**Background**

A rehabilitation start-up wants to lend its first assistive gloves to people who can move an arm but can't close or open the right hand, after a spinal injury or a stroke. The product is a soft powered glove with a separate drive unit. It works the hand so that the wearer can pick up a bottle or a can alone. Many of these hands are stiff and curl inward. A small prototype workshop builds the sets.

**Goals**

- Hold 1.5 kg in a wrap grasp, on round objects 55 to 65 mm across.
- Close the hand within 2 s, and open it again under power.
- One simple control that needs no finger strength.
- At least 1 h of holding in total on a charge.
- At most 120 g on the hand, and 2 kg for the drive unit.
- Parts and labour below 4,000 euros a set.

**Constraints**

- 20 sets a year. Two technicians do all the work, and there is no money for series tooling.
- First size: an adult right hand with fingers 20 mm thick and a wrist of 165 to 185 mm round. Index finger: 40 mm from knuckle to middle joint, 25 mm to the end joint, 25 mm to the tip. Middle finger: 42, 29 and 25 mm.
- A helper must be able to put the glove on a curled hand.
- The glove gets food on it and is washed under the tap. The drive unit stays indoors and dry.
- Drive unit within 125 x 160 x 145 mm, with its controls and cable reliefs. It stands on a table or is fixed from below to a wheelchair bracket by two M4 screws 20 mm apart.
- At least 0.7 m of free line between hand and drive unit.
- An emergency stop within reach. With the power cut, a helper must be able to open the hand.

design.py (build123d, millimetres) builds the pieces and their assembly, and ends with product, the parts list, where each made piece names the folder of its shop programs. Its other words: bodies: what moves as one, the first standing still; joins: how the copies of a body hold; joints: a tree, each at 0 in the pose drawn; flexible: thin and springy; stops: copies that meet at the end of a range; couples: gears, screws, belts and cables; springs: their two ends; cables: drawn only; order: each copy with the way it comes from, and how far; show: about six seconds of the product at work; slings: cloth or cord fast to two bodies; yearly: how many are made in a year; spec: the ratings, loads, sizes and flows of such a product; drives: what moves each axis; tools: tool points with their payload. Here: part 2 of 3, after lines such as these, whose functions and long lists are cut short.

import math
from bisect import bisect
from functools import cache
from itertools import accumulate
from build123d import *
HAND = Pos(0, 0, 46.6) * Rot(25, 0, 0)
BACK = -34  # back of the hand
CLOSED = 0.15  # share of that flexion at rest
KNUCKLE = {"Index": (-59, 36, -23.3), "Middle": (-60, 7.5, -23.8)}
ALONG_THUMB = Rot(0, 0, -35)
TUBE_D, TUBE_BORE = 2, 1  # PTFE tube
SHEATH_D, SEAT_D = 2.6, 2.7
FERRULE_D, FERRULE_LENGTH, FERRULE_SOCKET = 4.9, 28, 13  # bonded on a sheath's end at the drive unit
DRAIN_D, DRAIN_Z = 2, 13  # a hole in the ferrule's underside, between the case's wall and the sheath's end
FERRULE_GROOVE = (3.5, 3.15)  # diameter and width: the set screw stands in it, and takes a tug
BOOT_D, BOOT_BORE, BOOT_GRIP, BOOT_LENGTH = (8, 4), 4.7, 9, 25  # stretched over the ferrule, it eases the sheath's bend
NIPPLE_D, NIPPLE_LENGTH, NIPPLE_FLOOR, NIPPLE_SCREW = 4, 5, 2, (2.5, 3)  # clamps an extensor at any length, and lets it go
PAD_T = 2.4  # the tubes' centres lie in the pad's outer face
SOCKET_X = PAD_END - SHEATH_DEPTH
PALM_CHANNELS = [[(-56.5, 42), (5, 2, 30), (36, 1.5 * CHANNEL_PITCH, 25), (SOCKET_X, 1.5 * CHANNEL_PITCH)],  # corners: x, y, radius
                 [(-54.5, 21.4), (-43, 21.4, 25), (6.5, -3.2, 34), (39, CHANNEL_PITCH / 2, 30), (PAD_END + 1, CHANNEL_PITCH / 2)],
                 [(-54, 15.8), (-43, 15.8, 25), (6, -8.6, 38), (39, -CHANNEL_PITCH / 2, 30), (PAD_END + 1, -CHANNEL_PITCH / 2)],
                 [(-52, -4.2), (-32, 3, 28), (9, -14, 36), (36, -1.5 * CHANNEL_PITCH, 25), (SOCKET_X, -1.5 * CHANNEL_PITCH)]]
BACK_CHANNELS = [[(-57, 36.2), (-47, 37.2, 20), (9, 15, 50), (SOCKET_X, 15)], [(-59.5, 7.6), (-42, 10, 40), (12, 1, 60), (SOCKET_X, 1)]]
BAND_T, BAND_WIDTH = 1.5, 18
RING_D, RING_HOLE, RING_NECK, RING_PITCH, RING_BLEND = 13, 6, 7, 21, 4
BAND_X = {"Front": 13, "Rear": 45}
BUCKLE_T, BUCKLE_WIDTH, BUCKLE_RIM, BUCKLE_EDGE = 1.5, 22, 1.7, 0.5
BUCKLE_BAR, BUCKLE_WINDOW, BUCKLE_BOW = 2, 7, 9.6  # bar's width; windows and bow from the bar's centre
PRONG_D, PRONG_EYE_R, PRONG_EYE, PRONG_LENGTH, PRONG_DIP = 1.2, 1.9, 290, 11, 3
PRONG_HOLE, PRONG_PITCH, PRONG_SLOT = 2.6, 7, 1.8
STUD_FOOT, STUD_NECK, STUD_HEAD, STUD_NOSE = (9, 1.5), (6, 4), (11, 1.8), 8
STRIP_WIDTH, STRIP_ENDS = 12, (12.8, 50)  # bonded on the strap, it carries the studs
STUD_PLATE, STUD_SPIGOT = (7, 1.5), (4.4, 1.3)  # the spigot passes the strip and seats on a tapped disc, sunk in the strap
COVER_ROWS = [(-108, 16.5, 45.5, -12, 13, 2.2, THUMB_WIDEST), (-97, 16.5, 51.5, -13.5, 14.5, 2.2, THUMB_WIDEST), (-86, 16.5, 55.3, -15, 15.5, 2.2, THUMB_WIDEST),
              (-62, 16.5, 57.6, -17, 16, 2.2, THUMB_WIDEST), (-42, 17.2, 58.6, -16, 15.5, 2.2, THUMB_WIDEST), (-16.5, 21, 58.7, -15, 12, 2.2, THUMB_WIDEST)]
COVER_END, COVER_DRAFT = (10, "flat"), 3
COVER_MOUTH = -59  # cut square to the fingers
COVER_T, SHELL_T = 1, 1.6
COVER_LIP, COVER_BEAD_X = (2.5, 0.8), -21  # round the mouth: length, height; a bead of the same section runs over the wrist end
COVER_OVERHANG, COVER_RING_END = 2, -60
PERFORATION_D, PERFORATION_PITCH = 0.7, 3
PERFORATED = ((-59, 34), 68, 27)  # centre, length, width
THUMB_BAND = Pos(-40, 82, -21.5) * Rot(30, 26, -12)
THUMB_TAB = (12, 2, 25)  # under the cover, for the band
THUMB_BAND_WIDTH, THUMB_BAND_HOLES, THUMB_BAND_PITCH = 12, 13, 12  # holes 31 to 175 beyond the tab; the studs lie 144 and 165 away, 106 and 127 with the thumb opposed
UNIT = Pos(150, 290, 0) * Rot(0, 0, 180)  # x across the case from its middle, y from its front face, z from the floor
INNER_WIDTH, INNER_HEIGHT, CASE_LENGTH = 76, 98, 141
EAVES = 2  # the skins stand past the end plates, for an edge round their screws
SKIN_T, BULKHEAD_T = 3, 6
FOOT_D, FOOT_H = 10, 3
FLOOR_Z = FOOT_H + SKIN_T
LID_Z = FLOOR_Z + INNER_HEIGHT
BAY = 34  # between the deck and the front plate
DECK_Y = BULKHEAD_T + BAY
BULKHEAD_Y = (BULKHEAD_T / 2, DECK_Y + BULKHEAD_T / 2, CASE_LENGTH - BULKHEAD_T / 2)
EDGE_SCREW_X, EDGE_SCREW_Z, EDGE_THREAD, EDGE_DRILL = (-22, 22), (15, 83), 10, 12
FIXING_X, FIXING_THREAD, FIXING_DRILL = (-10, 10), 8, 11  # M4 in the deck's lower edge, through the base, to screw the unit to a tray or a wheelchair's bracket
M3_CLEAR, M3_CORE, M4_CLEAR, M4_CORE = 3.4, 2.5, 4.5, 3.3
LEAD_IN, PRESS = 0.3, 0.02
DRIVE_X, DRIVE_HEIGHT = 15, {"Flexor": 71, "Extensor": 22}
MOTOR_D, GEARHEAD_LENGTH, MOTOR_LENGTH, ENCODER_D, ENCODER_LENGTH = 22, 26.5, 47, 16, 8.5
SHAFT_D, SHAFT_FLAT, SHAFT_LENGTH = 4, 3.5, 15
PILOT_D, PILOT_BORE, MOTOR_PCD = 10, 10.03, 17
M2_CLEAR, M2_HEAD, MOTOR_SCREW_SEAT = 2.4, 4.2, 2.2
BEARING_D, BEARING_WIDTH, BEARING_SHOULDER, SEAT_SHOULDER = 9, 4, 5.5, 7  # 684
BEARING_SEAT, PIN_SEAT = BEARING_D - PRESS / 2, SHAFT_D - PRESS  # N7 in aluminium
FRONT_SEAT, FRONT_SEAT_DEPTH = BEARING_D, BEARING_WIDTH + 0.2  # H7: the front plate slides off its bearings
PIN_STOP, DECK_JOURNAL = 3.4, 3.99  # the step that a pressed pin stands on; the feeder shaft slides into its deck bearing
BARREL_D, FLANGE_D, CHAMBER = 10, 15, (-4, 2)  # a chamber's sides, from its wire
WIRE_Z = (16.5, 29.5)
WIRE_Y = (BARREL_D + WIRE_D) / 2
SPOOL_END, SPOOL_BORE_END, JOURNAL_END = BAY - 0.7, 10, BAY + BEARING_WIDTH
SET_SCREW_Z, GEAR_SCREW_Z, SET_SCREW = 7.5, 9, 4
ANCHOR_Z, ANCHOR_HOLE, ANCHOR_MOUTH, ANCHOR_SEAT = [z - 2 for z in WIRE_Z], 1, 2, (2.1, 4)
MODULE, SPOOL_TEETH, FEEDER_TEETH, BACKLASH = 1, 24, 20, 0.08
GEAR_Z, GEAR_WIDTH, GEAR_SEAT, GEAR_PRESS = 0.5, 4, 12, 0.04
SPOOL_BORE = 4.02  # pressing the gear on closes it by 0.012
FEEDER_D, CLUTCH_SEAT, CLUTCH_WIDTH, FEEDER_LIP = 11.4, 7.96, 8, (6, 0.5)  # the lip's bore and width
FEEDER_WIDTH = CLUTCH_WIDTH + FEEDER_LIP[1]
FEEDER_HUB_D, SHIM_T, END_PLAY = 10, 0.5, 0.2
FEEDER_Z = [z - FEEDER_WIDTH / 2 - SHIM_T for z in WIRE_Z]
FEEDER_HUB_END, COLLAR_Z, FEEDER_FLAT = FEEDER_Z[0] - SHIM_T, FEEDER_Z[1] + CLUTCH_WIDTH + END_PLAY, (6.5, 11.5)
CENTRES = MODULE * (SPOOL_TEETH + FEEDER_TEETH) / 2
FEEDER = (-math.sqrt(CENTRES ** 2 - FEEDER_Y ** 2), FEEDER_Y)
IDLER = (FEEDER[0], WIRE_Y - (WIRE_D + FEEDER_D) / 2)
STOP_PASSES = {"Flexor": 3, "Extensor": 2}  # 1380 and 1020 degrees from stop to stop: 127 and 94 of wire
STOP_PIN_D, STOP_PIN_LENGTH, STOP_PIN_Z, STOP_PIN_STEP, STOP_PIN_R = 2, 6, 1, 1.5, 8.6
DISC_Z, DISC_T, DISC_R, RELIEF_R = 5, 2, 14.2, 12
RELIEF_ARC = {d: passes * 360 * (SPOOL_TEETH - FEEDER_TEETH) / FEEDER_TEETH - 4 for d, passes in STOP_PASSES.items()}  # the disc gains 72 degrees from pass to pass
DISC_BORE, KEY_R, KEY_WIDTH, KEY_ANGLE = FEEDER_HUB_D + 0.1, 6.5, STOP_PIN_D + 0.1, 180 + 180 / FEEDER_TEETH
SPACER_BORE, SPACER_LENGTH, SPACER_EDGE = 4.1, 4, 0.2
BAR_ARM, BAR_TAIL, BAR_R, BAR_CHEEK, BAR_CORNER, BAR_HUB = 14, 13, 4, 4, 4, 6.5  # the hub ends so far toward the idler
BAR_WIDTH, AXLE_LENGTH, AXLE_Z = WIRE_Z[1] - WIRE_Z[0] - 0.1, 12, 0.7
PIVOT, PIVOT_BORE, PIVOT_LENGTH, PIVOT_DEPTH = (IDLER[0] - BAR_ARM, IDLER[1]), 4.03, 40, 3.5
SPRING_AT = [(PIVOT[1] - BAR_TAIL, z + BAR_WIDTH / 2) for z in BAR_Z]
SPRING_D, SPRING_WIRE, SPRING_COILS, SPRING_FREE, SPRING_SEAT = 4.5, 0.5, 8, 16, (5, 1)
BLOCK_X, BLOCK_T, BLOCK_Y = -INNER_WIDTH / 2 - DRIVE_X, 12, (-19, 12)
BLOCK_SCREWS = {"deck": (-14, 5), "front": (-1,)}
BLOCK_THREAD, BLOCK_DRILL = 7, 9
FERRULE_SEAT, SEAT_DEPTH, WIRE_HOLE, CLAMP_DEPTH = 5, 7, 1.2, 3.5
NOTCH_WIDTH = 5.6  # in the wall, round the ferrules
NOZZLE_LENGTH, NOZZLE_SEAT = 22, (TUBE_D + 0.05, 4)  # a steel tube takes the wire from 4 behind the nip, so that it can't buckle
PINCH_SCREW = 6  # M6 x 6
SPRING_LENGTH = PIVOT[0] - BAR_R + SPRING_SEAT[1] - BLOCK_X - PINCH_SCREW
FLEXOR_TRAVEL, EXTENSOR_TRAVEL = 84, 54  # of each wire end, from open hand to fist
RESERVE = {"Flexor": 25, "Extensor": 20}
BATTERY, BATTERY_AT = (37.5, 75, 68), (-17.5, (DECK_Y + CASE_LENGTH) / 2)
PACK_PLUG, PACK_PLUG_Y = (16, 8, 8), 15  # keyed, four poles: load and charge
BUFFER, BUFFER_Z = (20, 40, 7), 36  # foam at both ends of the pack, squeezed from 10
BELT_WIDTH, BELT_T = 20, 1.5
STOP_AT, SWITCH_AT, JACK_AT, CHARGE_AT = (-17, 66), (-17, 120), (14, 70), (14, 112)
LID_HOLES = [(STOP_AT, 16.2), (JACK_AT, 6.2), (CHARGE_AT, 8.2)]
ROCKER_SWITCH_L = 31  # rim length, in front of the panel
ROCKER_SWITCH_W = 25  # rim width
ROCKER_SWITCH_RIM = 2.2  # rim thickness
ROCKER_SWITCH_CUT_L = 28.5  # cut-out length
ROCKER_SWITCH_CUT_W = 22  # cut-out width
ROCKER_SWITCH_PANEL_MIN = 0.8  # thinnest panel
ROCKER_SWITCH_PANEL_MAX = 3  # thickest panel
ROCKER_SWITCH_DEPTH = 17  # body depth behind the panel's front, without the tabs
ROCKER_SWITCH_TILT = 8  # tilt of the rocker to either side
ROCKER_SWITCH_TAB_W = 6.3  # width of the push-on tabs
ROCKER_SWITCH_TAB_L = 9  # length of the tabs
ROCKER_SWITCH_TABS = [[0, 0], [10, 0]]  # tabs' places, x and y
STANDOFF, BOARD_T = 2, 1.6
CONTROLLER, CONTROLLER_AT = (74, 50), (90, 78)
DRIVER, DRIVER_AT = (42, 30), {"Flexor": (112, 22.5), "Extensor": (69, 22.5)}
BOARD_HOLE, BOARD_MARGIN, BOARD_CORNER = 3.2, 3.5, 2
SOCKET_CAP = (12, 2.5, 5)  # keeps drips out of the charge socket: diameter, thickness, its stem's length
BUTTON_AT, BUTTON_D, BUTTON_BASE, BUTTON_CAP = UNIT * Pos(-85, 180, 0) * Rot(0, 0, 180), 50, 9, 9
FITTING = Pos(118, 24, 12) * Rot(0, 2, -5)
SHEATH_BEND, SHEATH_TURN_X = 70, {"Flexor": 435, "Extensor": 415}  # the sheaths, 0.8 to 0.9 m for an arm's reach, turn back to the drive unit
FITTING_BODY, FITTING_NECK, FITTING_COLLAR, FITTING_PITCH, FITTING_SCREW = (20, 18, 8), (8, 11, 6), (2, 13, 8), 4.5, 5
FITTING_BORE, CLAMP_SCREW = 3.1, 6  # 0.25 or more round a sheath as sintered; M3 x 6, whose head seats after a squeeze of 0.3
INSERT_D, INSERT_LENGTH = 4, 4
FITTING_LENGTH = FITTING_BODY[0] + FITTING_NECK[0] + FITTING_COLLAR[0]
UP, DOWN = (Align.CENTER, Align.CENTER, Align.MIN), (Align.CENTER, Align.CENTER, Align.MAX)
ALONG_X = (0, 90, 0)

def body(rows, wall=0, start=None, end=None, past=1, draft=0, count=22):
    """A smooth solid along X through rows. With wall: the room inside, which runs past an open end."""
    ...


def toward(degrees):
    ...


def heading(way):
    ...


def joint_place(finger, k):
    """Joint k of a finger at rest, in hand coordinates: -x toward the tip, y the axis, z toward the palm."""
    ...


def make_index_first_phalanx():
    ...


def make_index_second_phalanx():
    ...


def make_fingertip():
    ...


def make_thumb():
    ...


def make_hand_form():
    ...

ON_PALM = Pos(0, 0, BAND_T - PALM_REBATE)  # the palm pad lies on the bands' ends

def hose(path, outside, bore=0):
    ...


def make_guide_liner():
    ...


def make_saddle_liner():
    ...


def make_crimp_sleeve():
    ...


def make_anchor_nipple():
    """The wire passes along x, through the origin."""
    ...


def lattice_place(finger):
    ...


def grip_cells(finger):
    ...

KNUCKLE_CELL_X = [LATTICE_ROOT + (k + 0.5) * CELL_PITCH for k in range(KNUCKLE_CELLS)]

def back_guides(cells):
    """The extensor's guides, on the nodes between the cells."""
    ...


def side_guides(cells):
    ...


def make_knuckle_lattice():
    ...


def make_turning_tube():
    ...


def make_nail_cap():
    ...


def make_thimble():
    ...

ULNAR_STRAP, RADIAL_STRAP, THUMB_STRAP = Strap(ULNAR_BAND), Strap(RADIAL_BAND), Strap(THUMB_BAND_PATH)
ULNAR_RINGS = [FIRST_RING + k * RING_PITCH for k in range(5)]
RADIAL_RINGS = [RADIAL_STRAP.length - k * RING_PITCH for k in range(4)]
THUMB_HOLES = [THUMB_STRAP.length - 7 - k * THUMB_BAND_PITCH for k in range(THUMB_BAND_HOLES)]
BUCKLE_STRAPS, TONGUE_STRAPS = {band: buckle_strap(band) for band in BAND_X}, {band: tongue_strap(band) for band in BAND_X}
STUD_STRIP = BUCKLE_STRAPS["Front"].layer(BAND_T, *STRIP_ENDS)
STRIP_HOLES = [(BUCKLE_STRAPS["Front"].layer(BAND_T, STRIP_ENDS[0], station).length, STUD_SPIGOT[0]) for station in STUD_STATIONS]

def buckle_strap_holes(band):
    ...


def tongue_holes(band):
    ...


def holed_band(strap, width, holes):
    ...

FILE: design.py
def ring_outline(last):
    """A ring blended into its necks, which run along x; the last of a band has one neck."""
    reach = math.sqrt((RING_D / 2 + RING_BLEND) ** 2 - (RING_NECK / 2 + RING_BLEND) ** 2)
    sides = (-1,) if last else (-1, 1)
    with BuildSketch() as outline:
        for side in sides:
            Polygon((0, 0), *[(side * reach, way * side * (RING_NECK / 2 + RING_BLEND)) for way in (-1, 1)], align=None)
        with Locations(*[(side * reach, way * (RING_NECK / 2 + RING_BLEND)) for side in sides for way in (-1, 1)]):
            Circle(RING_BLEND, mode=Mode.SUBTRACT)
        Circle(RING_D / 2)
    return outline.sketch


def ring_band(strap, rings):
    outlines = [strap.place(station) * ring_outline(station == strap.length) for station in rings]
    with BuildPart() as pattern:
        extrude(strap.profile(4 * BAND_T), RING_NECK / 2, both=True)
        for outline in outlines:
            extrude(outline, 2.5 * BAND_T, both=True)
        with Locations(*map(strap.place, rings)):
            Cylinder(RING_HOLE / 2, 6 * BAND_T, mode=Mode.SUBTRACT)
    with BuildPart() as band:
        extrude(strap.profile(BAND_T), RING_D / 2 + 1, both=True)
        if strap.length in rings:  # a free end finishes in a whole ring
            with Locations(strap.place(strap.length) * Pos(RING_D / 2, 0, 0)):
                Box(RING_D, RING_D + 2, BAND_T)
        add(pattern.part, mode=Mode.INTERSECT)
    return band.part


def make_ulnar_ring_band():
    return ring_band(ULNAR_STRAP, ULNAR_RINGS)


def make_radial_ring_band():
    return ring_band(RADIAL_STRAP, RADIAL_RINGS)


def prong_slot(band):
    """From and to, round the buckle's bar."""
    stations = BUCKLE_STRAPS[band].stations
    return stations[-5] - 2, stations[-4] + 2


def looped_band(band):
    strap = BUCKLE_STRAPS[band]
    plain, slot = holed_band(strap, BAND_WIDTH, buckle_strap_holes(band)), strap.profile(BAND_T + 0.2, *prong_slot(band))
    with BuildPart() as looped:
        add(plain)
        extrude(slot, PRONG_SLOT / 2, both=True, mode=Mode.SUBTRACT)
    return looped.part


def make_front_buckle_strap():
    return looped_band("Front")


def make_rear_buckle_strap():
    return looped_band("Rear")


def make_front_tongue_strap():
    return holed_band(TONGUE_STRAPS["Front"], BAND_WIDTH, tongue_holes("Front"))


def make_rear_tongue_strap():
    return holed_band(TONGUE_STRAPS["Rear"], BAND_WIDTH, tongue_holes("Rear"))


def make_stud_strip():
    return holed_band(STUD_STRIP, STRIP_WIDTH, STRIP_HOLES)


def buckle_blank():
    half = BUCKLE_WIDTH / 2 - BUCKLE_RIM
    with BuildPart() as frame:
        for grow, mode in ((BUCKLE_RIM, Mode.ADD), (0, Mode.SUBTRACT)):
            with BuildSketch(Plane.XY.offset(-BUCKLE_T / 2)) as outline:
                with BuildLine():
                    front, rear, side = -BUCKLE_WINDOW - grow / 2, BUCKLE_WINDOW + grow, half + grow
                    Polyline((front, side), (rear, side), (rear, -side), (front, -side))
                    ThreePointArc((front, -side), (-BUCKLE_BOW - grow, 0), (front, side))
                make_face()
                fillet(outline.vertices(), 0.6 + grow)
                if not grow:
                    Rectangle(BUCKLE_BAR, BUCKLE_WIDTH, mode=Mode.SUBTRACT)
            extrude(amount=BUCKLE_T, mode=mode)
    return frame.part


def make_buckle_frame():
    blank = buckle_blank()
    with BuildPart() as frame:
        add(blank)
        fillet(frame.faces().filter_by(Plane.XY).edges(), BUCKLE_EDGE)
    return frame.part


def make_buckle_prong():
    with BuildPart() as prong:
        with BuildLine(Plane.XZ) as path:
            eye = CenterArc((0, 0), PRONG_EYE_R, 90 + PRONG_DIP - PRONG_EYE, PRONG_EYE)
            PolarLine(eye @ 1, PRONG_LENGTH, 180 + PRONG_DIP)
        with BuildSketch(Plane(path.line @ 0, z_dir=path.line % 0)):
            Circle(PRONG_D / 2)
        sweep(path=path.line)
    return prong.part


STUD_HEIGHT = STUD_FOOT[1] + STUD_NECK[1] + STUD_HEAD[1]
STUD_SEAT = 8 - STUD_SPIGOT[1] - STUD_PLATE[1]  # under the head of its M2 x 8


def make_stud():
    with BuildPart() as stud:
        Cylinder(STUD_FOOT[0] / 2, STUD_FOOT[1], align=UP)
        Cylinder(STUD_SPIGOT[0] / 2, STUD_SPIGOT[1], align=DOWN)
        Cylinder(STUD_NECK[0] / 2, STUD_HEIGHT - 1, align=UP)
        with BuildSketch(Plane.XY.offset(STUD_HEIGHT - STUD_HEAD[1])):  # the nose keeps the thumb band on
            Circle(STUD_HEAD[0] / 2)
            tangent = toward(math.degrees(math.acos(STUD_HEAD[0] / 2 / STUD_NOSE))) * STUD_HEAD[0] / 2
            Polygon((tangent.X, -tangent.Y), (STUD_NOSE, 0), (tangent.X, tangent.Y), align=None)
            fillet(vertices().sort_by(Axis.X)[-1], 1.5)
        extrude(amount=STUD_HEAD[1])
        fillet(stud.edges().group_by(Axis.Z)[-1], 0.7)
        with Locations((0, 0, STUD_HEIGHT)):
            CounterBoreHole(M2_CLEAR / 2, M2_HEAD / 2, STUD_HEIGHT - STUD_SEAT)
    return stud.part


def make_stud_plate():
    with BuildPart() as plate:
        Cylinder(STUD_PLATE[0] / 2, STUD_PLATE[1], align=UP)
        Hole(1)
    return plate.part


# ================================================================ thumb shell, its cover and its band
@cache
def thumb_skin(depth):
    """The cover's outside, or what lies so deep under it."""
    return ALONG_THUMB * body(COVER_ROWS, depth, end=COVER_END, past=depth, draft=COVER_DRAFT, count=30)


@cache
def shell_blank():
    outside, room = thumb_skin(COVER_T), thumb_skin(COVER_T + SHELL_T)
    with BuildPart() as shell:
        add(outside)
        add(room, mode=Mode.SUBTRACT)
        split(bisect_by=Plane.XY)
        split(bisect_by=Plane.YZ.offset(COVER_MOUTH + COVER_OVERHANG))
    return shell.part


@cache
def perforations():
    """Each pore's mouth and the way out of the shell there."""
    centre, length, width = PERFORATED
    skin, pores = shell_blank().faces().sort_by(SortBy.AREA)[-1], []
    for row in range(-6, 7):
        for k in range(-12, 13):
            u, v = (k + row % 2 / 2) * PERFORATION_PITCH, row * PERFORATION_PITCH * math.sin(math.radians(60))
            if (2 * u / length) ** 4 + (2 * v / width) ** 4 < 1:
                pores += skin.find_intersection_points(Axis((ALONG_THUMB * Pos(centre[0] + u, centre[1] + v)).position, (0, 0, 1)))[:1]
    return [(at, normal) for at, normal in pores if at.X > COVER_MOUTH + 6 and at.Z > 6]


def make_thumb_shell():
    blank, pores = shell_blank(), perforations()
    with BuildPart() as shell:
        add(blank)
        with Locations(*[Plane(at, z_dir=normal).location for at, normal in pores]):
            Cylinder(PERFORATION_D / 2, 4 * SHELL_T, mode=Mode.SUBTRACT)
    return shell.part


@cache
def cover_blank():
    outside, swollen = thumb_skin(0), thumb_skin(-COVER_LIP[1])
    with BuildPart() as lip:
        add(swollen)
        split(bisect_by=Plane.YZ.offset(COVER_MOUTH + COVER_LIP[0]), keep=Keep.BOTTOM)
    with BuildPart() as bead:
        add(swollen)
        with Locations(ALONG_THUMB * Pos(COVER_BEAD_X, 0, 0)):
            Box(COVER_LIP[0], 200, 100, mode=Mode.INTERSECT)
    with BuildPart() as blank:
        add(outside)
        add(lip.part)
        add(bead.part)
        with Locations(THUMB_BAND * Pos(THUMB_TAB[0] / 2, -(BAND_T + THUMB_TAB[1]) / 2, -THUMB_BAND_WIDTH / 2)):
            Box(*THUMB_TAB, align=UP)
        split(bisect_by=Plane.YZ.offset(COVER_MOUTH))
        with Locations(ALONG_THUMB * Pos(COVER_RING_END + 30, 40, -COVER_OVERHANG)):  # closed round the thumb at its front only
            Box(60, 60, 30, align=DOWN, mode=Mode.SUBTRACT)
    return blank.part


def make_thumb_cover():
    blank, room = cover_blank(), thumb_skin(COVER_T)
    with BuildPart() as cover:
        add(blank)
        add(room, mode=Mode.SUBTRACT)
    return cover.part


def make_thumb_band():
    return holed_band(THUMB_STRAP, THUMB_BAND_WIDTH, [(station, STUD_NECK[0]) for station in THUMB_HOLES])


# ================================================================ sheaths
DRIVE = {name: UNIT * Pos(DRIVE_X, DECK_Y, FLOOR_Z + height) * Rot(90, 0, 0) for name, height in DRIVE_HEIGHT.items()}


def spot(place, *point):
    return (place * Pos(*point)).position


def rounded_path(corners, radii):
    with BuildLine() as path:
        FilletPolyline(*corners, radius=radii)
    return path.wire()


def ferrule_place(drive, k):
    """On the floor of its seat, z outward."""
    return DRIVE[drive] * Pos(BLOCK_X + SEAT_DEPTH, WIRE_Y, WIRE_Z[k]) * Rot(0, -90, 0)


def sheath_path(drive, k, *start):
    """From the glove along the forearm, round on the table, and straight through its boot into its ferrule."""
    run_in, seat = (spot(ferrule_place(drive, k), 0, 0, FERRULE_LENGTH + z) for z in (BOOT_LENGTH + 10, -FERRULE_SOCKET))
    x = SHEATH_TURN_X[drive] + k * 2 * SHEATH_D
    turn = [(x, y, SHEATH_D / 2 + 0.1) for y in (start[-1].Y, seat.Y)]
    return rounded_path([*start, *turn, run_in, seat], [24] * (len(start) - 1) + [SHEATH_BEND] * 3)


def flexor_sheath_path(k):
    y = (PALM_CHANNELS[0], PALM_CHANNELS[3])[k][-1][1]
    return sheath_path("Flexor", k, *[spot(HAND * ON_PALM, x, y + aside, PAD_T) for x, aside in ((SOCKET_X, 0), (70, 0), (120, (-7, -4)[k]))])


def extensor_sheath_path(k):
    y, side = BACK_CHANNELS[k][-1][1], (1, -1)[k] * FITTING_PITCH / 2
    return sheath_path("Extensor", k, *[spot(HAND, x, y, BACK - PAD_T) for x in (SOCKET_X, 64)], spot(FITTING, -10, side, 0), spot(FITTING, FITTING_LENGTH + 8, side, 0))


def make_flexor_sheath_a():
    return hose(flexor_sheath_path(0), SHEATH_D, TUBE_BORE)


def make_flexor_sheath_b():
    return hose(flexor_sheath_path(1), SHEATH_D, TUBE_BORE)


def make_extensor_sheath_a():
    return hose(extensor_sheath_path(0), SHEATH_D, TUBE_BORE)


def make_extensor_sheath_b():
    return hose(extensor_sheath_path(1), SHEATH_D, TUBE_BORE)


def make_extensor_fitting():
    with BuildPart() as fitting:
        x = 0
        for length, width, height in (FITTING_BODY, FITTING_NECK, FITTING_COLLAR):
            with BuildSketch(Plane.YZ.offset(x)):
                RectangleRounded(width, height, 2)
            extrude(amount=length)
            x += length
        for side in (1, -1):
            with Locations(*[Plane((end, side * FITTING_PITCH / 2, 0), z_dir=(way, 0, 0)) for end, way in ((0, -1), (FITTING_LENGTH, 1))]):
                CounterSinkHole(FITTING_BORE / 2, FITTING_BORE / 2 + LEAD_IN, FITTING_LENGTH / 2, 90)
            with Locations(Plane((FITTING_SCREW, side * FITTING_BODY[1] / 2, 0), z_dir=(0, side, 0))):  # inserts for the clamp screws
                CounterBoreHole(M3_CLEAR / 2, INSERT_D / 2, INSERT_LENGTH, (FITTING_BODY[1] - FITTING_PITCH) / 2)
    return fitting.part


def make_sheath_ferrule():
    r, wire, socket, floor = FERRULE_D / 2, WIRE_HOLE / 2, SEAT_D / 2, FERRULE_LENGTH - FERRULE_SOCKET
    root, (near, far) = FERRULE_GROOVE[0] / 2, (SEAT_DEPTH - CLAMP_DEPTH + side * FERRULE_GROOVE[1] / 2 for side in (-1, 1))
    blank = turned([(wire + LEAD_IN, 0), (r - LEAD_IN, 0), (r, LEAD_IN), (r, near), (root, near), (root, far), (r, far), (r, FERRULE_LENGTH - LEAD_IN), (r - LEAD_IN, FERRULE_LENGTH),
                    (socket + LEAD_IN, FERRULE_LENGTH), (socket, FERRULE_LENGTH - LEAD_IN), (socket, floor), (wire, floor), (wire, LEAD_IN)])
    with BuildPart() as ferrule:
        add(blank)
        with Locations(Plane((0, 0, DRAIN_Z), z_dir=(0, -1, 0))):  # -y is down at the drive unit
            Cylinder(DRAIN_D / 2, FERRULE_D, align=UP, mode=Mode.SUBTRACT)
    return ferrule.part


def make_sheath_boot():
    """z = 0 is the ferrule's mouth."""
    (cuff, tip), bore, tail = (d / 2 for d in BOOT_D), BOOT_BORE / 2, BOOT_LENGTH - BOOT_GRIP
    return turned([(bore, -BOOT_GRIP), (cuff, -BOOT_GRIP), (cuff, 1), (tip, tail), (SEAT_D / 2, tail), (SEAT_D / 2, 0), (bore, 0)])


# ================================================================ one drive: spool, feeder and idler, which keep the wire taut inside the case
def turned(profile):
    """A round piece from its half section of (radius, z)."""
    with BuildPart() as piece:
        with BuildSketch(Plane.XZ):
            Polygon(*profile, align=None)
        revolve(axis=Axis.Z)
    return piece.part


def make_spool():
    barrel, flange, seat, bore, journal = BARREL_D / 2, FLANGE_D / 2, (GEAR_SEAT + GEAR_PRESS) / 2, SPOOL_BORE / 2, SHAFT_D / 2
    chambers = [point for z in WIRE_Z for point in ((flange, z + CHAMBER[0]), (barrel, z + CHAMBER[0]), (barrel, z + CHAMBER[1]), (flange, z + CHAMBER[1]))]
    blank = turned([(0, SPOOL_BORE_END), (bore, SPOOL_BORE_END), (bore, GEAR_Z + LEAD_IN), (bore + LEAD_IN, GEAR_Z),
                    (seat - LEAD_IN, GEAR_Z), (seat, GEAR_Z + LEAD_IN), (seat, GEAR_Z + GEAR_WIDTH), (flange, GEAR_Z + GEAR_WIDTH), *chambers, (flange, SPOOL_END),
                    (BEARING_SHOULDER / 2, SPOOL_END), (BEARING_SHOULDER / 2, BAY), (journal, BAY), (journal, JOURNAL_END - LEAD_IN), (journal - LEAD_IN, JOURNAL_END), (0, JOURNAL_END)])
    with BuildPart() as spool:
        add(blank)
        with Locations(Location((0, 0, SET_SCREW_Z), ALONG_X)):
            Cylinder(1.5, flange, align=UP, mode=Mode.SUBTRACT)  # M3 set screw, on the flat of the motor's shaft
        for z in ANCHOR_Z:  # each wire ends in a crimp sleeve inside the barrel
            with Locations(Plane((-barrel, 0, z), z_dir=(-1, 0, 0))):
                CounterSinkHole(ANCHOR_HOLE / 2, ANCHOR_MOUTH / 2, barrel, 90)
            with Locations(Plane((barrel, 0, z), z_dir=(1, 0, 0))):
                CounterBoreHole(ANCHOR_HOLE / 2, ANCHOR_SEAT[0] / 2, ANCHOR_SEAT[1])
                with Locations((0, 0, -ANCHOR_SEAT[1])):
                    Cone(0, ANCHOR_SEAT[0] / 2, 0.3 * ANCHOR_SEAT[0], align=DOWN, mode=Mode.SUBTRACT)
    return spool.part


def gear_outline(teeth):
    """Involute teeth of 20 degrees, the first on +x."""
    pitch, pressure = MODULE * teeth / 2, math.radians(20)
    base, root, tip = pitch * math.cos(pressure), pitch - 1.25 * MODULE, pitch + MODULE

    def half_angle(r):
        roll = math.acos(min(base / r, 1))
        return math.degrees((math.pi * MODULE / 2 - BACKLASH) / (2 * pitch) + math.tan(pressure) - pressure - math.tan(roll) + roll)

    with BuildSketch() as outline:
        with BuildLine():
            for k in range(teeth):
                centre = 360 * k / teeth
                for side in (-1, 1):
                    foot, *flank = [toward(centre + side * half_angle(r)) * r for r in (root, base, pitch, tip)]
                    Line(foot, flank[0])
                    ThreePointArc(*flank)
                CenterArc((0, 0), tip, centre - half_angle(tip), 2 * half_angle(tip))
                CenterArc((0, 0), root, centre + half_angle(root), 360 / teeth - 2 * half_angle(root))
        make_face()
    return outline.sketch


def pin_seat(d, step, depth, edge=LEAD_IN):
    """What is cut away under z = 0 for a pressed pin: a lead-in, the reamed seat, and a narrower hole on through."""
    r = (d - PRESS) / 2
    return turned([(0, 0), (r + edge, 0), (r, -edge), (r, -depth), (step / 2, -depth), (step / 2, -2 * BULKHEAD_T), (0, -2 * BULKHEAD_T)])


def make_spool_gear():
    seat = pin_seat(STOP_PIN_D, STOP_PIN_STEP, GEAR_Z + GEAR_WIDTH - STOP_PIN_Z)
    with BuildPart() as gear:
        extrude(gear_outline(SPOOL_TEETH), GEAR_WIDTH, dir=(0, 0, 1))
        with Locations((0, 0, GEAR_WIDTH)):
            CounterSinkHole(GEAR_SEAT / 2, GEAR_SEAT / 2 + LEAD_IN, counter_sink_angle=90)
        with Locations((STOP_PIN_R, 0, GEAR_WIDTH)):
            add(seat, mode=Mode.SUBTRACT)
    return gear.part


KEY = toward(KEY_ANGLE) * KEY_R


def make_feeder_gear():
    seat = pin_seat(STOP_PIN_D, STOP_PIN_STEP, DISC_Z - STOP_PIN_Z, 0.1)  # only deburred, beside the hub
    with BuildPart() as gear:
        extrude(Pos(0, 0, GEAR_Z) * gear_outline(FEEDER_TEETH), DISC_Z - GEAR_Z, dir=(0, 0, 1))
        Cylinder(BEARING_SHOULDER / 2, GEAR_Z, align=UP)
        with Locations((0, 0, GEAR_Z)):
            Cylinder(FEEDER_HUB_D / 2, FEEDER_HUB_END - GEAR_Z, align=UP)
        chamfer(gear.edges().group_by(Axis.Z)[-1], LEAD_IN)
        with Locations((0, 0, FEEDER_HUB_END)):
            CounterSinkHole(PIVOT_BORE / 2, PIVOT_BORE / 2 + LEAD_IN, counter_sink_angle=90)
        with Locations(Location((0, 0, GEAR_SCREW_Z), ALONG_X)):
            Cylinder(1.5, FEEDER_HUB_D, align=UP, mode=Mode.SUBTRACT)  # M3 set screw
        with Locations((KEY.X, KEY.Y, DISC_Z)):
            add(seat, mode=Mode.SUBTRACT)
    return gear.part


def stop_disc(arc):
    """The keyway points to the middle of the relief, and times the gears."""
    with BuildPart() as disc:
        with BuildSketch():
            Circle(DISC_R)
            Polygon((0, 0), *[tuple(toward(k * arc / 4) * 2 * DISC_R)[:2] for k in range(-2, 3)], align=None, mode=Mode.SUBTRACT)
            Circle(RELIEF_R)
            Circle(DISC_BORE / 2, mode=Mode.SUBTRACT)
            with Locations((KEY_R / 2 + 0.1, 0)):
                SlotCenterToCenter(KEY_R + 0.2, KEY_WIDTH, mode=Mode.SUBTRACT)
        extrude(amount=DISC_T)
    return disc.part


def make_stop_disc():
    return stop_disc(RELIEF_ARC["Extensor"])


def make_flexor_stop_disc():
    return stop_disc(RELIEF_ARC["Flexor"])


def make_feeder_shaft():
    r, slide, collar = SHAFT_D / 2, DECK_JOURNAL / 2, BEARING_SHOULDER / 2
    blank = turned([(0, -BEARING_WIDTH), (r - LEAD_IN, -BEARING_WIDTH), (slide, LEAD_IN - BEARING_WIDTH), (slide, GEAR_Z), (r, GEAR_Z), (r, COLLAR_Z), (collar, COLLAR_Z), (collar, BAY),
                    (r, BAY), (r, JOURNAL_END - LEAD_IN), (r - LEAD_IN, JOURNAL_END), (0, JOURNAL_END)])
    with BuildPart() as shaft:
        add(blank)
        with Locations((SHAFT_FLAT, 0, FEEDER_FLAT[0])):
            Box(SHAFT_D, SHAFT_D, FEEDER_FLAT[1] - FEEDER_FLAT[0], align=UP, mode=Mode.SUBTRACT)
    return shaft.part


def sleeve(outside, bore, length, edge=0):
    with BuildPart() as ring:
        Cylinder(outside / 2, length, align=UP)
        Hole(bore / 2)
        if edge:
            chamfer(ring.edges().filter_by(GeomType.CIRCLE), edge)
    return ring.part


def make_feeder():
    """Its clutch is pressed in up to the lip, marked end first, so that the lip shows which way it locks."""
    r, seat, lip = FEEDER_D / 2, CLUTCH_SEAT / 2, FEEDER_LIP[0] / 2
    return turned([(seat + LEAD_IN, 0), (r - LEAD_IN, 0), (r, LEAD_IN), (r, FEEDER_WIDTH - LEAD_IN), (r - LEAD_IN, FEEDER_WIDTH),
                   (lip, FEEDER_WIDTH), (lip, CLUTCH_WIDTH), (seat, CLUTCH_WIDTH), (seat, LEAD_IN)])


def make_idler_spacer():
    return sleeve(BEARING_SHOULDER, SPACER_BORE, SPACER_LENGTH, SPACER_EDGE)


def make_nozzle():
    return sleeve(TUBE_D, TUBE_BORE, NOZZLE_LENGTH)


def bar_outline():
    """A bell crank about its pivot: the idler on +x, the spring's tail on -y."""
    with BuildSketch() as outline:
        with Locations((BAR_ARM / 2, 0)):
            SlotCenterToCenter(BAR_ARM, 2 * BAR_R)
        with Locations((0, -(BAR_TAIL + 2) / 2)):
            SlotCenterToCenter(BAR_TAIL + 2, 2 * BAR_R, rotation=90)
        fillet(outline.vertices().sort_by_distance((BAR_R, -BAR_R, 0))[0], BAR_CORNER)
    return outline.sketch


def make_idler_bar():
    seat = pin_seat(SHAFT_D, PIN_STOP, BAR_CHEEK - AXLE_Z)
    with BuildPart() as bar:
        extrude(bar_outline(), BAR_WIDTH, dir=(0, 0, 1))
        with Locations((BAR_HUB + 10, 0, BAR_CHEEK)):
            Box(20, 40, BAR_WIDTH, align=UP, mode=Mode.SUBTRACT)
        with Locations((0, 0, BAR_WIDTH), Rot(180, 0, 0)):
            CounterSinkHole(PIVOT_BORE / 2, PIVOT_BORE / 2 + LEAD_IN, counter_sink_angle=90)
        with Locations((BAR_ARM, 0, BAR_CHEEK)):
            add(seat, mode=Mode.SUBTRACT)
        with Locations(Location((-BAR_R, -BAR_TAIL, BAR_WIDTH / 2), ALONG_X)):
            Cylinder(SPRING_SEAT[0] / 2, 2 * SPRING_SEAT[1], mode=Mode.SUBTRACT)
    return bar.part


def make_pinch_spring():
    return sleeve(SPRING_D, SPRING_D - 2 * SPRING_WIRE, SPRING_LENGTH)

def make_sheath_block():
    """x from its outer face; y and z as in the drive."""
    with BuildPart() as block:
        with Locations((BLOCK_T / 2, sum(BLOCK_Y) / 2, 0)):
            Box(BLOCK_T, BLOCK_Y[1] - BLOCK_Y[0], BAY, align=UP)
        for z in WIRE_Z:
            with Locations(Plane((0, WIRE_Y, z), z_dir=(-1, 0, 0))):
                Hole(WIRE_HOLE / 2)
                CounterSinkHole(FERRULE_SEAT / 2, FERRULE_SEAT / 2 + LEAD_IN, SEAT_DEPTH, 90)
            with Locations(Plane((BLOCK_T, WIRE_Y, z), z_dir=(1, 0, 0))):
                CounterSinkHole(NOZZLE_SEAT[0] / 2, NOZZLE_SEAT[0] / 2 + LEAD_IN, NOZZLE_SEAT[1], 90)
            with Locations(Plane((CLAMP_DEPTH, WIRE_Y, z), z_dir=(0, 1, 0))):
                Cylinder(1.5, BLOCK_Y[1], align=UP, mode=Mode.SUBTRACT)  # M3 set screw, into the ferrule's groove
        with Locations(*[Location((0, *at), ALONG_X) for at in SPRING_AT]):
            Hole(PINCH_SCREW / 2)
        with Locations(*[(BLOCK_T / 2, y, 0) for y in BLOCK_SCREWS["deck"]], *[(BLOCK_T / 2, y, BAY) for y in BLOCK_SCREWS["front"]]):
            Cylinder(1.5, 2 * BLOCK_THREAD, mode=Mode.SUBTRACT)  # M3
            Cylinder(M3_CORE / 2, 2 * BLOCK_DRILL, mode=Mode.SUBTRACT)
    return block.part


# ================================================================ case: three bulkheads, skinned with clear sheet
def on_both_drives(*points):
    return [(DRIVE_X + x, height + y) for height in DRIVE_HEIGHT.values() for x, y in points]


MOTOR_SCREWS = [tuple(toward(45 + 90 * k) * MOTOR_PCD / 2)[:2] for k in range(4)]
EDGE_HOLES = [*[((side * INNER_WIDTH / 2, z), (-side, 0)) for side in (-1, 1) for z in EDGE_SCREW_Z], *[((x, z), (0, way)) for z, way in ((0, 1), (INNER_HEIGHT, -1)) for x in EDGE_SCREW_X]]


def block_screws(face):
    return [(BLOCK_X + BLOCK_T / 2, y) for y in BLOCK_SCREWS[face]]


def make_rear_plate():
    with BuildPart() as plate:
        with Locations((0, INNER_HEIGHT / 2)):
            Box(INNER_WIDTH, INNER_HEIGHT, BULKHEAD_T, align=UP)
        with Locations(*[Plane((*at, BULKHEAD_T / 2), z_dir=(*way, 0)) for at, way in EDGE_HOLES]):
            Cylinder(1.5, EDGE_THREAD, align=UP, mode=Mode.SUBTRACT)  # M3
            Cylinder(M3_CORE / 2, EDGE_DRILL, align=UP, mode=Mode.SUBTRACT)
    return plate.part


def make_deck():
    blank, seat = make_rear_plate(), pin_seat(SHAFT_D, PIN_STOP, PIVOT_DEPTH)
    with BuildPart() as deck:
        add(blank)
        with Locations(*on_both_drives(*block_screws("deck"))):
            Hole(M3_CLEAR / 2)
        with Locations(*[Plane((x, 0, BULKHEAD_T / 2), z_dir=(0, 1, 0)) for x in FIXING_X]):
            Cylinder(2, FIXING_THREAD, align=UP, mode=Mode.SUBTRACT)  # M4
            Cylinder(M4_CORE / 2, FIXING_DRILL, align=UP, mode=Mode.SUBTRACT)
        with Locations(*[Location((*at, 0), (180, 0, 0)) for at in on_both_drives((0, 0))]):
            CounterSinkHole(PILOT_BORE / 2, PILOT_BORE / 2 + LEAD_IN, counter_sink_angle=90)
        with Locations((0, 0, BULKHEAD_T)):
            with Locations(*on_both_drives(PIVOT)):
                add(seat, mode=Mode.SUBTRACT)
            with Locations(*on_both_drives(*MOTOR_SCREWS)):
                CounterBoreHole(M2_CLEAR / 2, M2_HEAD / 2, MOTOR_SCREW_SEAT)
            with Locations(*on_both_drives(FEEDER)):
                Hole(SEAT_SHOULDER / 2)
                CounterSinkHole(BEARING_SEAT / 2, BEARING_SEAT / 2 + LEAD_IN, BEARING_WIDTH, 90)
    return deck.part


def make_front_plate():
    blank = make_rear_plate()
    with BuildPart() as plate:
        add(blank)
        with Locations(*on_both_drives(*block_screws("front"))):
            Hole(M3_CLEAR / 2)
        with Locations(*[Location((*at, 0), (180, 0, 0)) for at in on_both_drives(PIVOT)]):
            CounterSinkHole(PIVOT_BORE / 2, PIVOT_BORE / 2 + LEAD_IN, counter_sink_angle=90)
        with Locations(*[Location((*at, 0), (180, 0, 0)) for at in on_both_drives((0, 0), FEEDER)]):
            Hole(SEAT_SHOULDER / 2)
            CounterSinkHole(FRONT_SEAT / 2, FRONT_SEAT / 2 + LEAD_IN, FRONT_SEAT_DEPTH, 90)
    return plate.part


def board_holes(size):
    return [(sx * (size[0] / 2 - BOARD_MARGIN), sy * (size[1] / 2 - BOARD_MARGIN)) for sx in (-1, 1) for sy in (-1, 1)]


BOARDS = [(CONTROLLER, CONTROLLER_AT), *[(DRIVER, at) for at in DRIVER_AT.values()]]
STANDOFFS = [(y + u, z + v) for size, (y, z) in BOARDS for u, v in board_holes(size)]
FLAT_SCREWS = [(x, y) for y in BULKHEAD_Y for x in EDGE_SCREW_X]
SIDE_SCREWS = [(y, FLOOR_Z + z) for y in BULKHEAD_Y for z in EDGE_SCREW_Z]
BELT_SLOTS = [(BATTERY_AT[0] + side * (BATTERY[0] + BELT_T) / 2, BATTERY_AT[1]) for side in (-1, 1)]
VENTS = [(65 + 10 * k, 93) for k in range(6)]


def flat_outline(holes, slots=()):
    with BuildSketch() as outline:
        with Locations((0, CASE_LENGTH / 2)):
            RectangleRounded(INNER_WIDTH + 2 * SKIN_T, CASE_LENGTH + 2 * EAVES, 1)
        for at, d in [*[(at, M3_CLEAR) for at in FLAT_SCREWS], *holes]:
            with Locations(at):
                Circle(d / 2, mode=Mode.SUBTRACT)
        for at, size in slots:
            with Locations(at):
                RectangleRounded(*size, 0.5, mode=Mode.SUBTRACT)  # corners of a 1 mm cutter
    return outline.sketch


def side_outline(holes, slots, notches=()):
    with BuildSketch() as outline:
        with Locations((CASE_LENGTH / 2, FLOOR_Z + INNER_HEIGHT / 2)):
            Rectangle(CASE_LENGTH + 2 * EAVES, INNER_HEIGHT)
        for at, d in [*[(at, M3_CLEAR) for at in SIDE_SCREWS], *holes]:
            with Locations(at):
                Circle(d / 2, mode=Mode.SUBTRACT)
        for at in slots:
            with Locations(at):
                SlotOverall(14, 3, rotation=90, mode=Mode.SUBTRACT)
        for z in notches:  # open to the front, so that the wall slides on past the ferrules
            with Locations((0, z)):
                SlotCenterToCenter(2 * (DECK_Y - WIRE_Z[0]), NOTCH_WIDTH, mode=Mode.SUBTRACT)
    return outline.sketch


def skin(outline):
    with BuildPart() as plate:
        extrude(outline, SKIN_T, dir=(0, 0, 1))
    return plate.part


def make_base_plate():
    return skin(flat_outline([((x, BULKHEAD_Y[1]), M4_CLEAR) for x in FIXING_X], [(at, (3, BELT_WIDTH + 0.4)) for at in BELT_SLOTS]))


def make_lid():
    return skin(flat_outline(LID_HOLES, [(SWITCH_AT, (ROCKER_SWITCH_CUT_L + 0.2, ROCKER_SWITCH_CUT_W))]))


def make_sheath_wall():
    heights = [FLOOR_Z + height for height in DRIVE_HEIGHT.values()]
    return skin(side_outline([((DECK_Y - along, z + up), 7) for z in heights for up, along in SPRING_AT], VENTS, [z + WIRE_Y for z in heights]))


def make_board_wall():
    return skin(side_outline([(at, M3_CLEAR) for at in STANDOFFS], [(y, DRIVER_AT["Flexor"][1] + 23) for y, _ in VENTS]))


def board(size):
    with BuildPart() as card:
        with BuildSketch():
            RectangleRounded(*size, BOARD_CORNER)
            with Locations(*board_holes(size)):
                Circle(BOARD_HOLE / 2, mode=Mode.SUBTRACT)
        extrude(amount=BOARD_T)
    return card.part


def make_controller_board():
    return board(CONTROLLER)


def make_driver_board():
    return board(DRIVER)


# ================================================================ bought parts
def make_gear_motor():
    """Planetary head, motor and encoder; the mounting face is z = 0."""
    with BuildPart() as motor:
        z = 0
        for d, length in ((MOTOR_D, GEARHEAD_LENGTH), (MOTOR_D, MOTOR_LENGTH), (ENCODER_D, ENCODER_LENGTH)):
            with BuildPart(Plane.XY.offset(z)) as stage:
                Cylinder(d / 2, length, align=DOWN)
                chamfer(stage.edges().filter_by(GeomType.CIRCLE), 0.4)
            z -= length
        Cylinder(PILOT_D / 2, 2, align=UP)
        Cylinder(SHAFT_D / 2 + 0.1, 8, mode=Mode.SUBTRACT)
        with Locations(*MOTOR_SCREWS):
            Cylinder(1, 5, align=DOWN, mode=Mode.SUBTRACT)
        with GridLocations(0, 19, 1, 2):
            with Locations((0, 0, -GEARHEAD_LENGTH - MOTOR_LENGTH + 0.4)):
                Box(2.8, 0.5, 5, align=DOWN)  # terminals
    return motor.part


def make_gear_motor_shaft():
    with BuildPart() as shaft:
        with Locations((0, 0, SHAFT_LENGTH)):
            Cylinder(SHAFT_D / 2, SHAFT_LENGTH + 4, align=DOWN)
        chamfer(shaft.edges().group_by(Axis.Z)[-1], 0.4)
        with Locations((SHAFT_FLAT, 0, SHAFT_LENGTH)):
            Box(SHAFT_D, SHAFT_D, 8, align=DOWN, mode=Mode.SUBTRACT)
    return shaft.part


def make_bearing_inner_ring():
    return sleeve(5.6, SHAFT_D, BEARING_WIDTH)


def make_bearing_outer_ring():
    return turned([(2.95, 0), (4.2, 0), (4.5, 0.3), (4.5, 3.7), (4.2, 4), (2.95, 4)])


def make_clutch_cup():
    """With a plain bearing in each end."""
    bore, end = SHAFT_D / 2 + 0.02, CLUTCH_WIDTH
    return turned([(bore, 0), (3.7, 0), (4, 0.3), (4, end - 0.3), (3.7, end), (bore, end), (bore, end - 1.5), (3.5, end - 1.5), (3.5, 1.5), (bore, 1.5)])


def make_clutch_rollers():
    return turned([(SHAFT_D / 2 + 0.01, 1.6), (3.4, 1.6), (3.4, CLUTCH_WIDTH - 1.6), (SHAFT_D / 2 + 0.01, CLUTCH_WIDTH - 1.6)])


def make_shim():
    return sleeve(8, SHAFT_D, SHIM_T)


def dowel(d, length):
    r, edge = d / 2, d / 10
    return turned([(0, 0), (r - edge, 0), (r, edge), (r, length - edge), (r - edge, length), (0, length)])


def socketed(profile, top, key, depth):
    blank = turned(profile)
    with BuildPart() as screw:
        add(blank)
        with BuildSketch(Plane.XY.offset(top)):
            RegularPolygon(key / 2, 6, major_radius=False)
        extrude(amount=-depth, mode=Mode.SUBTRACT)
    return screw.part


def shank(d, length):
    return [(0, -length), (0.38 * d, -length), (d / 2, 0.12 * d - length), (d / 2, 0)]


def button_screw(length):
    return socketed([*shank(3, length), (2.85, 0), (2.85, 0.25), (2.6, 0.66), (2, 1.25), (1.2, 1.65), (0, 1.65)], 1.65, 2, 1.1)


def cap_screw(length):
    return socketed([*shank(2, length), (1.9, 0), (1.9, 1.8), (1.75, 2), (0, 2)], 2, 1.5, 1.1)


def set_screw(d, length):
    return socketed([*shank(d, length), (0, 0)], 0, d / 2, 0.39 * length)


def hex_nut(across, bore, height):
    with BuildPart() as nut:
        with BuildSketch():
            RegularPolygon(across / 2, 6, major_radius=False)
            Circle(bore / 2, mode=Mode.SUBTRACT)
        extrude(amount=height)
    return nut.part


def make_standoff():
    return sleeve(6, BOARD_HOLE, STANDOFF, 0.2)


def make_insert():
    return turned([(1.5, 0), (INSERT_D / 2, 0), (INSERT_D / 2, -INSERT_LENGTH), (1.5, -INSERT_LENGTH)])


def make_foot():
    return turned([(0, 0), (FOOT_D / 2, 0), (4.2, -FOOT_H), (0, -FOOT_H)])


def make_battery():
    with BuildPart() as pack:
        Box(*BATTERY, align=UP)
        fillet(pack.edges().filter_by(Axis.Z), 9)
        with Locations((0, PACK_PLUG_Y, BATTERY[2])):
            Box(*PACK_PLUG, align=UP)
    return pack.part


def make_battery_buffer():
    with BuildPart() as buffer:
        Box(*BUFFER, align=UP)
    return buffer.part


def make_battery_strap():
    with BuildPart() as strap:
        with BuildSketch(Plane.XZ):
            with Locations((0, (BATTERY[2] - SKIN_T) / 2)):
                RectangleRounded(BATTERY[0] + 2 * BELT_T, BATTERY[2] + SKIN_T + 2 * BELT_T, BELT_T)
                Rectangle(BATTERY[0] - 0.2, BATTERY[2] + SKIN_T - 0.2, mode=Mode.SUBTRACT)
        extrude(amount=BELT_WIDTH / 2, both=True)
    return strap.part


# Panel parts: z = 0 is the lid's upper face.
def make_stop_button_body():
    blank = turned([(0, -17), (7.5, -17), (7.5, -10), (8, -10), (8, 0), (10, 0), (10, 3), (9, 4), (6.1, 4), (6.1, -2), (0, -2)])
    with BuildPart() as stop:
        add(blank)
        with Locations((-4, 0, -17), (4, 0, -17)):
            Box(0.5, 2.8, 4, align=DOWN)  # solder tabs
    return stop.part


def make_stop_button_head():
    with BuildPart() as head:
        with Locations((0, 0, 9)):
            Cylinder(14.5, 12, align=UP)
        fillet(head.edges().group_by(Axis.Z)[-1], 6)
        with Locations((0, 0, 2)):
            Cylinder(6, 8, align=UP)
    return head.part


def make_rocker_switch_housing():
    with BuildPart() as housing:
        with Locations((0, 0, ROCKER_SWITCH_RIM / 2)):
            Box(ROCKER_SWITCH_L, ROCKER_SWITCH_W, ROCKER_SWITCH_RIM)
        fillet(housing.edges().filter_by(Axis.Z), 1)
        chamfer(housing.faces().sort_by(Axis.Z)[-1].edges(), 0.5)
        with Locations((0, 0, -ROCKER_SWITCH_DEPTH / 2)):
            Box(ROCKER_SWITCH_CUT_L - 0.3, ROCKER_SWITCH_CUT_W - 0.3, ROCKER_SWITCH_DEPTH)
        with BuildSketch(Plane.XZ):  # snap wedges at both ends; their slopes take every panel thickness
            end = ROCKER_SWITCH_CUT_L / 2 - 0.2
            Polygon((end, -ROCKER_SWITCH_PANEL_MIN), (end + 0.75, -ROCKER_SWITCH_PANEL_MAX - 0.4), (end, -ROCKER_SWITCH_DEPTH * 0.65), align=None)
            mirror(about=Plane.YZ)
        extrude(amount=ROCKER_SWITCH_CUT_W * 0.22, both=True)
        with Locations((0, 0, -2.5 - ROCKER_SWITCH_L / 10)):  # well for the rocker
            Box(ROCKER_SWITCH_CUT_L - 2.3, ROCKER_SWITCH_CUT_W - 1.7, ROCKER_SWITCH_L, align=(Align.CENTER, Align.CENTER, Align.MIN), mode=Mode.SUBTRACT)
        with Locations(Location((0, 0, ROCKER_SWITCH_RIM / 2), (90, 0, 0))):
            Cylinder(0.65, ROCKER_SWITCH_CUT_W - 0.8, mode=Mode.SUBTRACT)  # the rocker's pivots snap in here
        with Locations(*[(x, y, -ROCKER_SWITCH_DEPTH - ROCKER_SWITCH_TAB_L / 2) for x, y in ROCKER_SWITCH_TABS]):
            Box(0.8, ROCKER_SWITCH_TAB_W, ROCKER_SWITCH_TAB_L)
        with Locations(*[Location((x, y, -ROCKER_SWITCH_DEPTH - ROCKER_SWITCH_TAB_L * 0.6), (0, 90, 0)) for x, y in ROCKER_SWITCH_TABS]):
            Cylinder(ROCKER_SWITCH_TAB_W / 7, 2, mode=Mode.SUBTRACT)
    return housing.part


def make_rocker_switch_rocker():
    r, slope = ROCKER_SWITCH_CUT_L / 2 - 1.3, math.tan(math.radians(ROCKER_SWITCH_TILT))
    top = ROCKER_SWITCH_RIM / 2 + 0.3  # height of the V's bottom above the pivot
    with BuildPart() as level:
        with BuildSketch(Plane.XZ):
            Circle(r)
            Polygon((0, top), (r, top + r * slope), (r, -2), (-r, -2), (-r, top + r * slope), align=None, mode=Mode.INTERSECT)
        extrude(amount=ROCKER_SWITCH_CUT_W / 2 - 1, both=True)
        with Locations(Location((0, 0, 0), (90, 0, 0))):
            Cylinder(0.6, ROCKER_SWITCH_CUT_W - 0.9)
        with BuildSketch(Plane(Location((0.55 * r, 0, top + 0.55 * r * slope), (0, -ROCKER_SWITCH_TILT, 0)))):
            Rectangle(r * 0.4, 0.6)  # I: on
        extrude(amount=-0.2, mode=Mode.SUBTRACT)
        with BuildSketch(Plane(Location((-0.55 * r, 0, top + 0.55 * r * slope), (0, ROCKER_SWITCH_TILT, 0)))):
            Circle(r * 0.2)  # O: off
            Circle(r * 0.2 - 0.5, mode=Mode.SUBTRACT)
        extrude(amount=-0.2, mode=Mode.SUBTRACT)
    with BuildPart() as rocker:
        with Locations(Location((0, 0, ROCKER_SWITCH_RIM / 2), (0, -ROCKER_SWITCH_TILT, 0))):
            add(level.part)
    return rocker.part


def make_button_socket():
    with BuildPart() as socket:
        with Locations((0, 0, -SKIN_T)):
            Box(9, 10.5, 10, align=DOWN)
            Cylinder(3, 6, align=UP)
        with Locations((0, 0, 3)):
            Hole(1.8, 14.5)  # 3.5 mm jack
        with Locations((0, -4, -13), (0, 4, -13)):
            Box(1.2, 0.3, 3.5, align=DOWN)
    return socket.part


def make_button_plug():
    with BuildPart() as plug:
        Cylinder(1.75, 14, align=DOWN)
        Cylinder(4, 10, align=UP)
        with Locations(Location((0, 0, 6), (-90, 0, 0))):
            Cone(3.5, 2.2, 16, align=UP)
    return plug.part


def make_charge_socket():
    return turned([(0, -13), (3.25, -13), (3.25, -8), (4, -8), (4, 0), (5, 0), (5, 2), (2.9, 2), (2.9, -7), (1, -7), (1, 1), (0, 1)])


def make_charge_socket_cap():
    """z = 0 is the socket's rim."""
    d, thickness, stem = SOCKET_CAP
    return turned([(0, 0), (1.2, 0), (1.2, -stem), (2.7, -stem), (3, 1 - stem), (3, 0), (d / 2, 0), (d / 2, thickness - 1), (d / 2 - 1, thickness), (0, thickness)])


def make_button_base():
    return turned([(0, 0), (BUTTON_D / 2, 0), (BUTTON_D / 2, BUTTON_BASE), (0, BUTTON_BASE)])


def make_button_cap():
    with BuildPart() as cap:
        Cylinder(BUTTON_D / 2 - 2, BUTTON_CAP, align=UP)
        fillet(cap.edges().group_by(Axis.Z)[-1], 7)
    return cap.part


# ================================================================ where the copies stand
FINGERS, DRIVES, BANDS = list(KNUCKLE), list(DRIVE), list(BAND_X)
LINK_NAMES = ("first phalanx", "second phalanx", "tip")
JOINT_NAMES = ("knuckle", "middle joint", "end joint")


def link(finger, k):
    return f"{finger.lower()} {LINK_NAMES[k]}"


def guides(finger):
    """A finger's closed liners, as (place, body, the moulding that holds it, the wire's way through it)."""
    n, at, cells = FINGERS.index(finger) + 1, HAND * lattice_place(finger), grip_cells(finger)
    rows = [(g, f"Knuckle lattice-{n}", "back") for g in back_guides(KNUCKLE_CELL_X)] + [(g, f"{finger} lattice-1", "back") for g in back_guides(cells)]
    rows += [(g, f"{finger} lattice-1", "thumb side" if g.position.Y > 0 else "far side") for g in side_guides(cells)]
    return [(at * g, link(finger, g.position.X < -2), host, way) for g, host, way in rows]


GUIDES = [guide for finger in FINGERS for guide in guides(finger)]
TIPS = [HAND * joint_place(finger, 2) for finger in FINGERS]
SPOOL_TURN = {"Flexor": math.degrees(FLEXOR_TRAVEL / WIRE_Y), "Extensor": -math.degrees(EXTENSOR_TRAVEL / WIRE_Y)}  # from open hand to fist; winding in is positive
OPEN = {d: -CLOSED * turn for d, turn in SPOOL_TURN.items()}  # with the fingers straight, and no load
MESH = heading(Vector(*FEEDER))
STOP_ANGLE = math.degrees(math.acos((STOP_PIN_R ** 2 + CENTRES ** 2 - (DISC_R + STOP_PIN_D / 2) ** 2) / (2 * STOP_PIN_R * CENTRES)))  # of the pin from the line of centres
HALF_TURN = {d: 180 * (passes + 1) - STOP_ANGLE for d, passes in STOP_PASSES.items()}
# Midway between the stops, the flexor's pin and relief point at each other, and the extensor's away from each other.
MIDWAY = {d: OPEN[d] + math.copysign(HALF_TURN[d] - math.degrees(RESERVE[d] / WIRE_Y), turn) for d, turn in SPOOL_TURN.items()}
STOPS = {d: [MIDWAY[d] - HALF_TURN[d], MIDWAY[d] + HALF_TURN[d]] for d in DRIVES}  # paid out, which is home, and wound in
SPOOL_GEAR = {d: DRIVE[d] * Rot(0, 0, MESH + 180 * (STOP_PASSES[d] + 1) + MIDWAY[d]) for d in DRIVES}
FEEDER_SHAFT = {d: DRIVE[d] * Pos(*FEEDER) * Rot(0, 0, MESH + 180 * STOP_PASSES[d] - KEY_ANGLE - MIDWAY[d] * SPOOL_TEETH / FEEDER_TEETH) for d in DRIVES}
DISC_PLACES = {d: FEEDER_SHAFT[d] * Pos(0, 0, DISC_Z) * Rot(0, 0, KEY_ANGLE) for d in DRIVES}
FERRULE_PLACES = [ferrule_place(d, k) for d in DRIVES for k in range(len(WIRE_Z))]
FEEDER_PLACES = [FEEDER_SHAFT[d] * Pos(0, 0, z) for d in DRIVES for z in FEEDER_Z]
IDLER_PLACES = [DRIVE[d] * Pos(*IDLER, z + FEEDER_WIDTH / 2) * Rot(180, 0, 0) for d in DRIVES for z in WIRE_Z]
BEARING_PLACES = [place for d in DRIVES for place in (DRIVE[d] * Pos(0, 0, BAY), FEEDER_SHAFT[d] * Pos(0, 0, BAY), FEEDER_SHAFT[d] * Pos(0, 0, -BEARING_WIDTH))]
SPACER_PLACES = [DRIVE[d] * Pos(*at, z) for d in DRIVES for at, z in ((PIVOT, 0), (PIVOT, SPACER_LENGTH), (FEEDER, FEEDER_Z[0] + CLUTCH_WIDTH + END_PLAY))]
BULKHEAD = [UNIT * Pos(0, y + BULKHEAD_T / 2, FLOOR_Z) * Rot(90, 0, 0) for y in BULKHEAD_Y]
ON_LID = UNIT * Pos(0, 0, LID_Z + SKIN_T)
ON_WALL = UNIT * Plane.YZ.location  # x along the case, y up, z out through the board wall
OUTER, TURNED_OVER = INNER_WIDTH / 2 + SKIN_T, Rot(180, 0, 0)
BUFFER_PLACES = [UNIT * Pos(BATTERY_AT[0], y, FLOOR_Z + BUFFER_Z) * Rot(turn, 0, 0) for y, turn in ((DECK_Y + BULKHEAD_T, -90), (CASE_LENGTH - BULKHEAD_T, 90))]
CASE_SCREWS = [*[UNIT * Pos(*at, FOOT_H) * TURNED_OVER for at in FLAT_SCREWS], *[ON_WALL * Pos(*at, -OUTER) * TURNED_OVER for at in SIDE_SCREWS],
               *[ON_WALL * Pos(*at, OUTER) for at in SIDE_SCREWS], *[ON_LID * Pos(*at) for at in FLAT_SCREWS]]

if __name__ == "__main__":
    fingertip, knuckle_lattice, thimble, liner, saddle, crimp = make_fingertip(), make_knuckle_lattice(), make_thimble(), make_guide_liner(), make_saddle_liner(), make_crimp_sleeve()
    nail_cap, turning_tube, nipple, nipple_screw = make_nail_cap(), make_turning_tube(), make_anchor_nipple(), set_screw(*NIPPLE_SCREW)
    buckle, prong, stud, stud_plate = make_buckle_frame(), make_buckle_prong(), make_stud(), make_stud_plate()
    motor, motor_shaft, spool, spool_gear, feeder_gear, feeder_shaft = make_gear_motor(), make_gear_motor_shaft(), make_spool(), make_spool_gear(), make_feeder_gear(), make_feeder_shaft()
    feeder, cup, rollers, shim, spacer, nozzle = make_feeder(), make_clutch_cup(), make_clutch_rollers(), make_shim(), make_idler_spacer(), make_nozzle()
    ferrule, boot = make_sheath_ferrule(), make_sheath_boot()
    bar, spring, block, inner, outer = make_idler_bar(), make_pinch_spring(), make_sheath_block(), make_bearing_inner_ring(), make_bearing_outer_ring()
    driver, foot, standoff, board_nut, buffer = make_driver_board(), make_foot(), make_standoff(), hex_nut(5.5, 3, 2.4), make_battery_buffer()
    m2x8, insert, m3x6, m3x10, m3x12 = cap_screw(8), make_insert(), *map(button_screw, (CLAMP_SCREW, 10, 12))
    grub_3, grub_4, pinch_screw = set_screw(3, 3), set_screw(3, SET_SCREW), set_screw(PINCH_SCREW, PINCH_SCREW)
    axle, pivot_pin, stop_pin = dowel(SHAFT_D, AXLE_LENGTH), dowel(SHAFT_D, PIVOT_LENGTH), dowel(STOP_PIN_D, STOP_PIN_LENGTH)
    assembly = Compound(children=[
        HAND * make_hand_form(),  # Hand form-1
        HAND * make_thumb(),  # Thumb-1
        HAND * joint_place("Index", 0) * make_index_first_phalanx(),  # Index first phalanx-1
        HAND * joint_place("Index", 1) * make_index_second_phalanx(),  # Index second phalanx-1
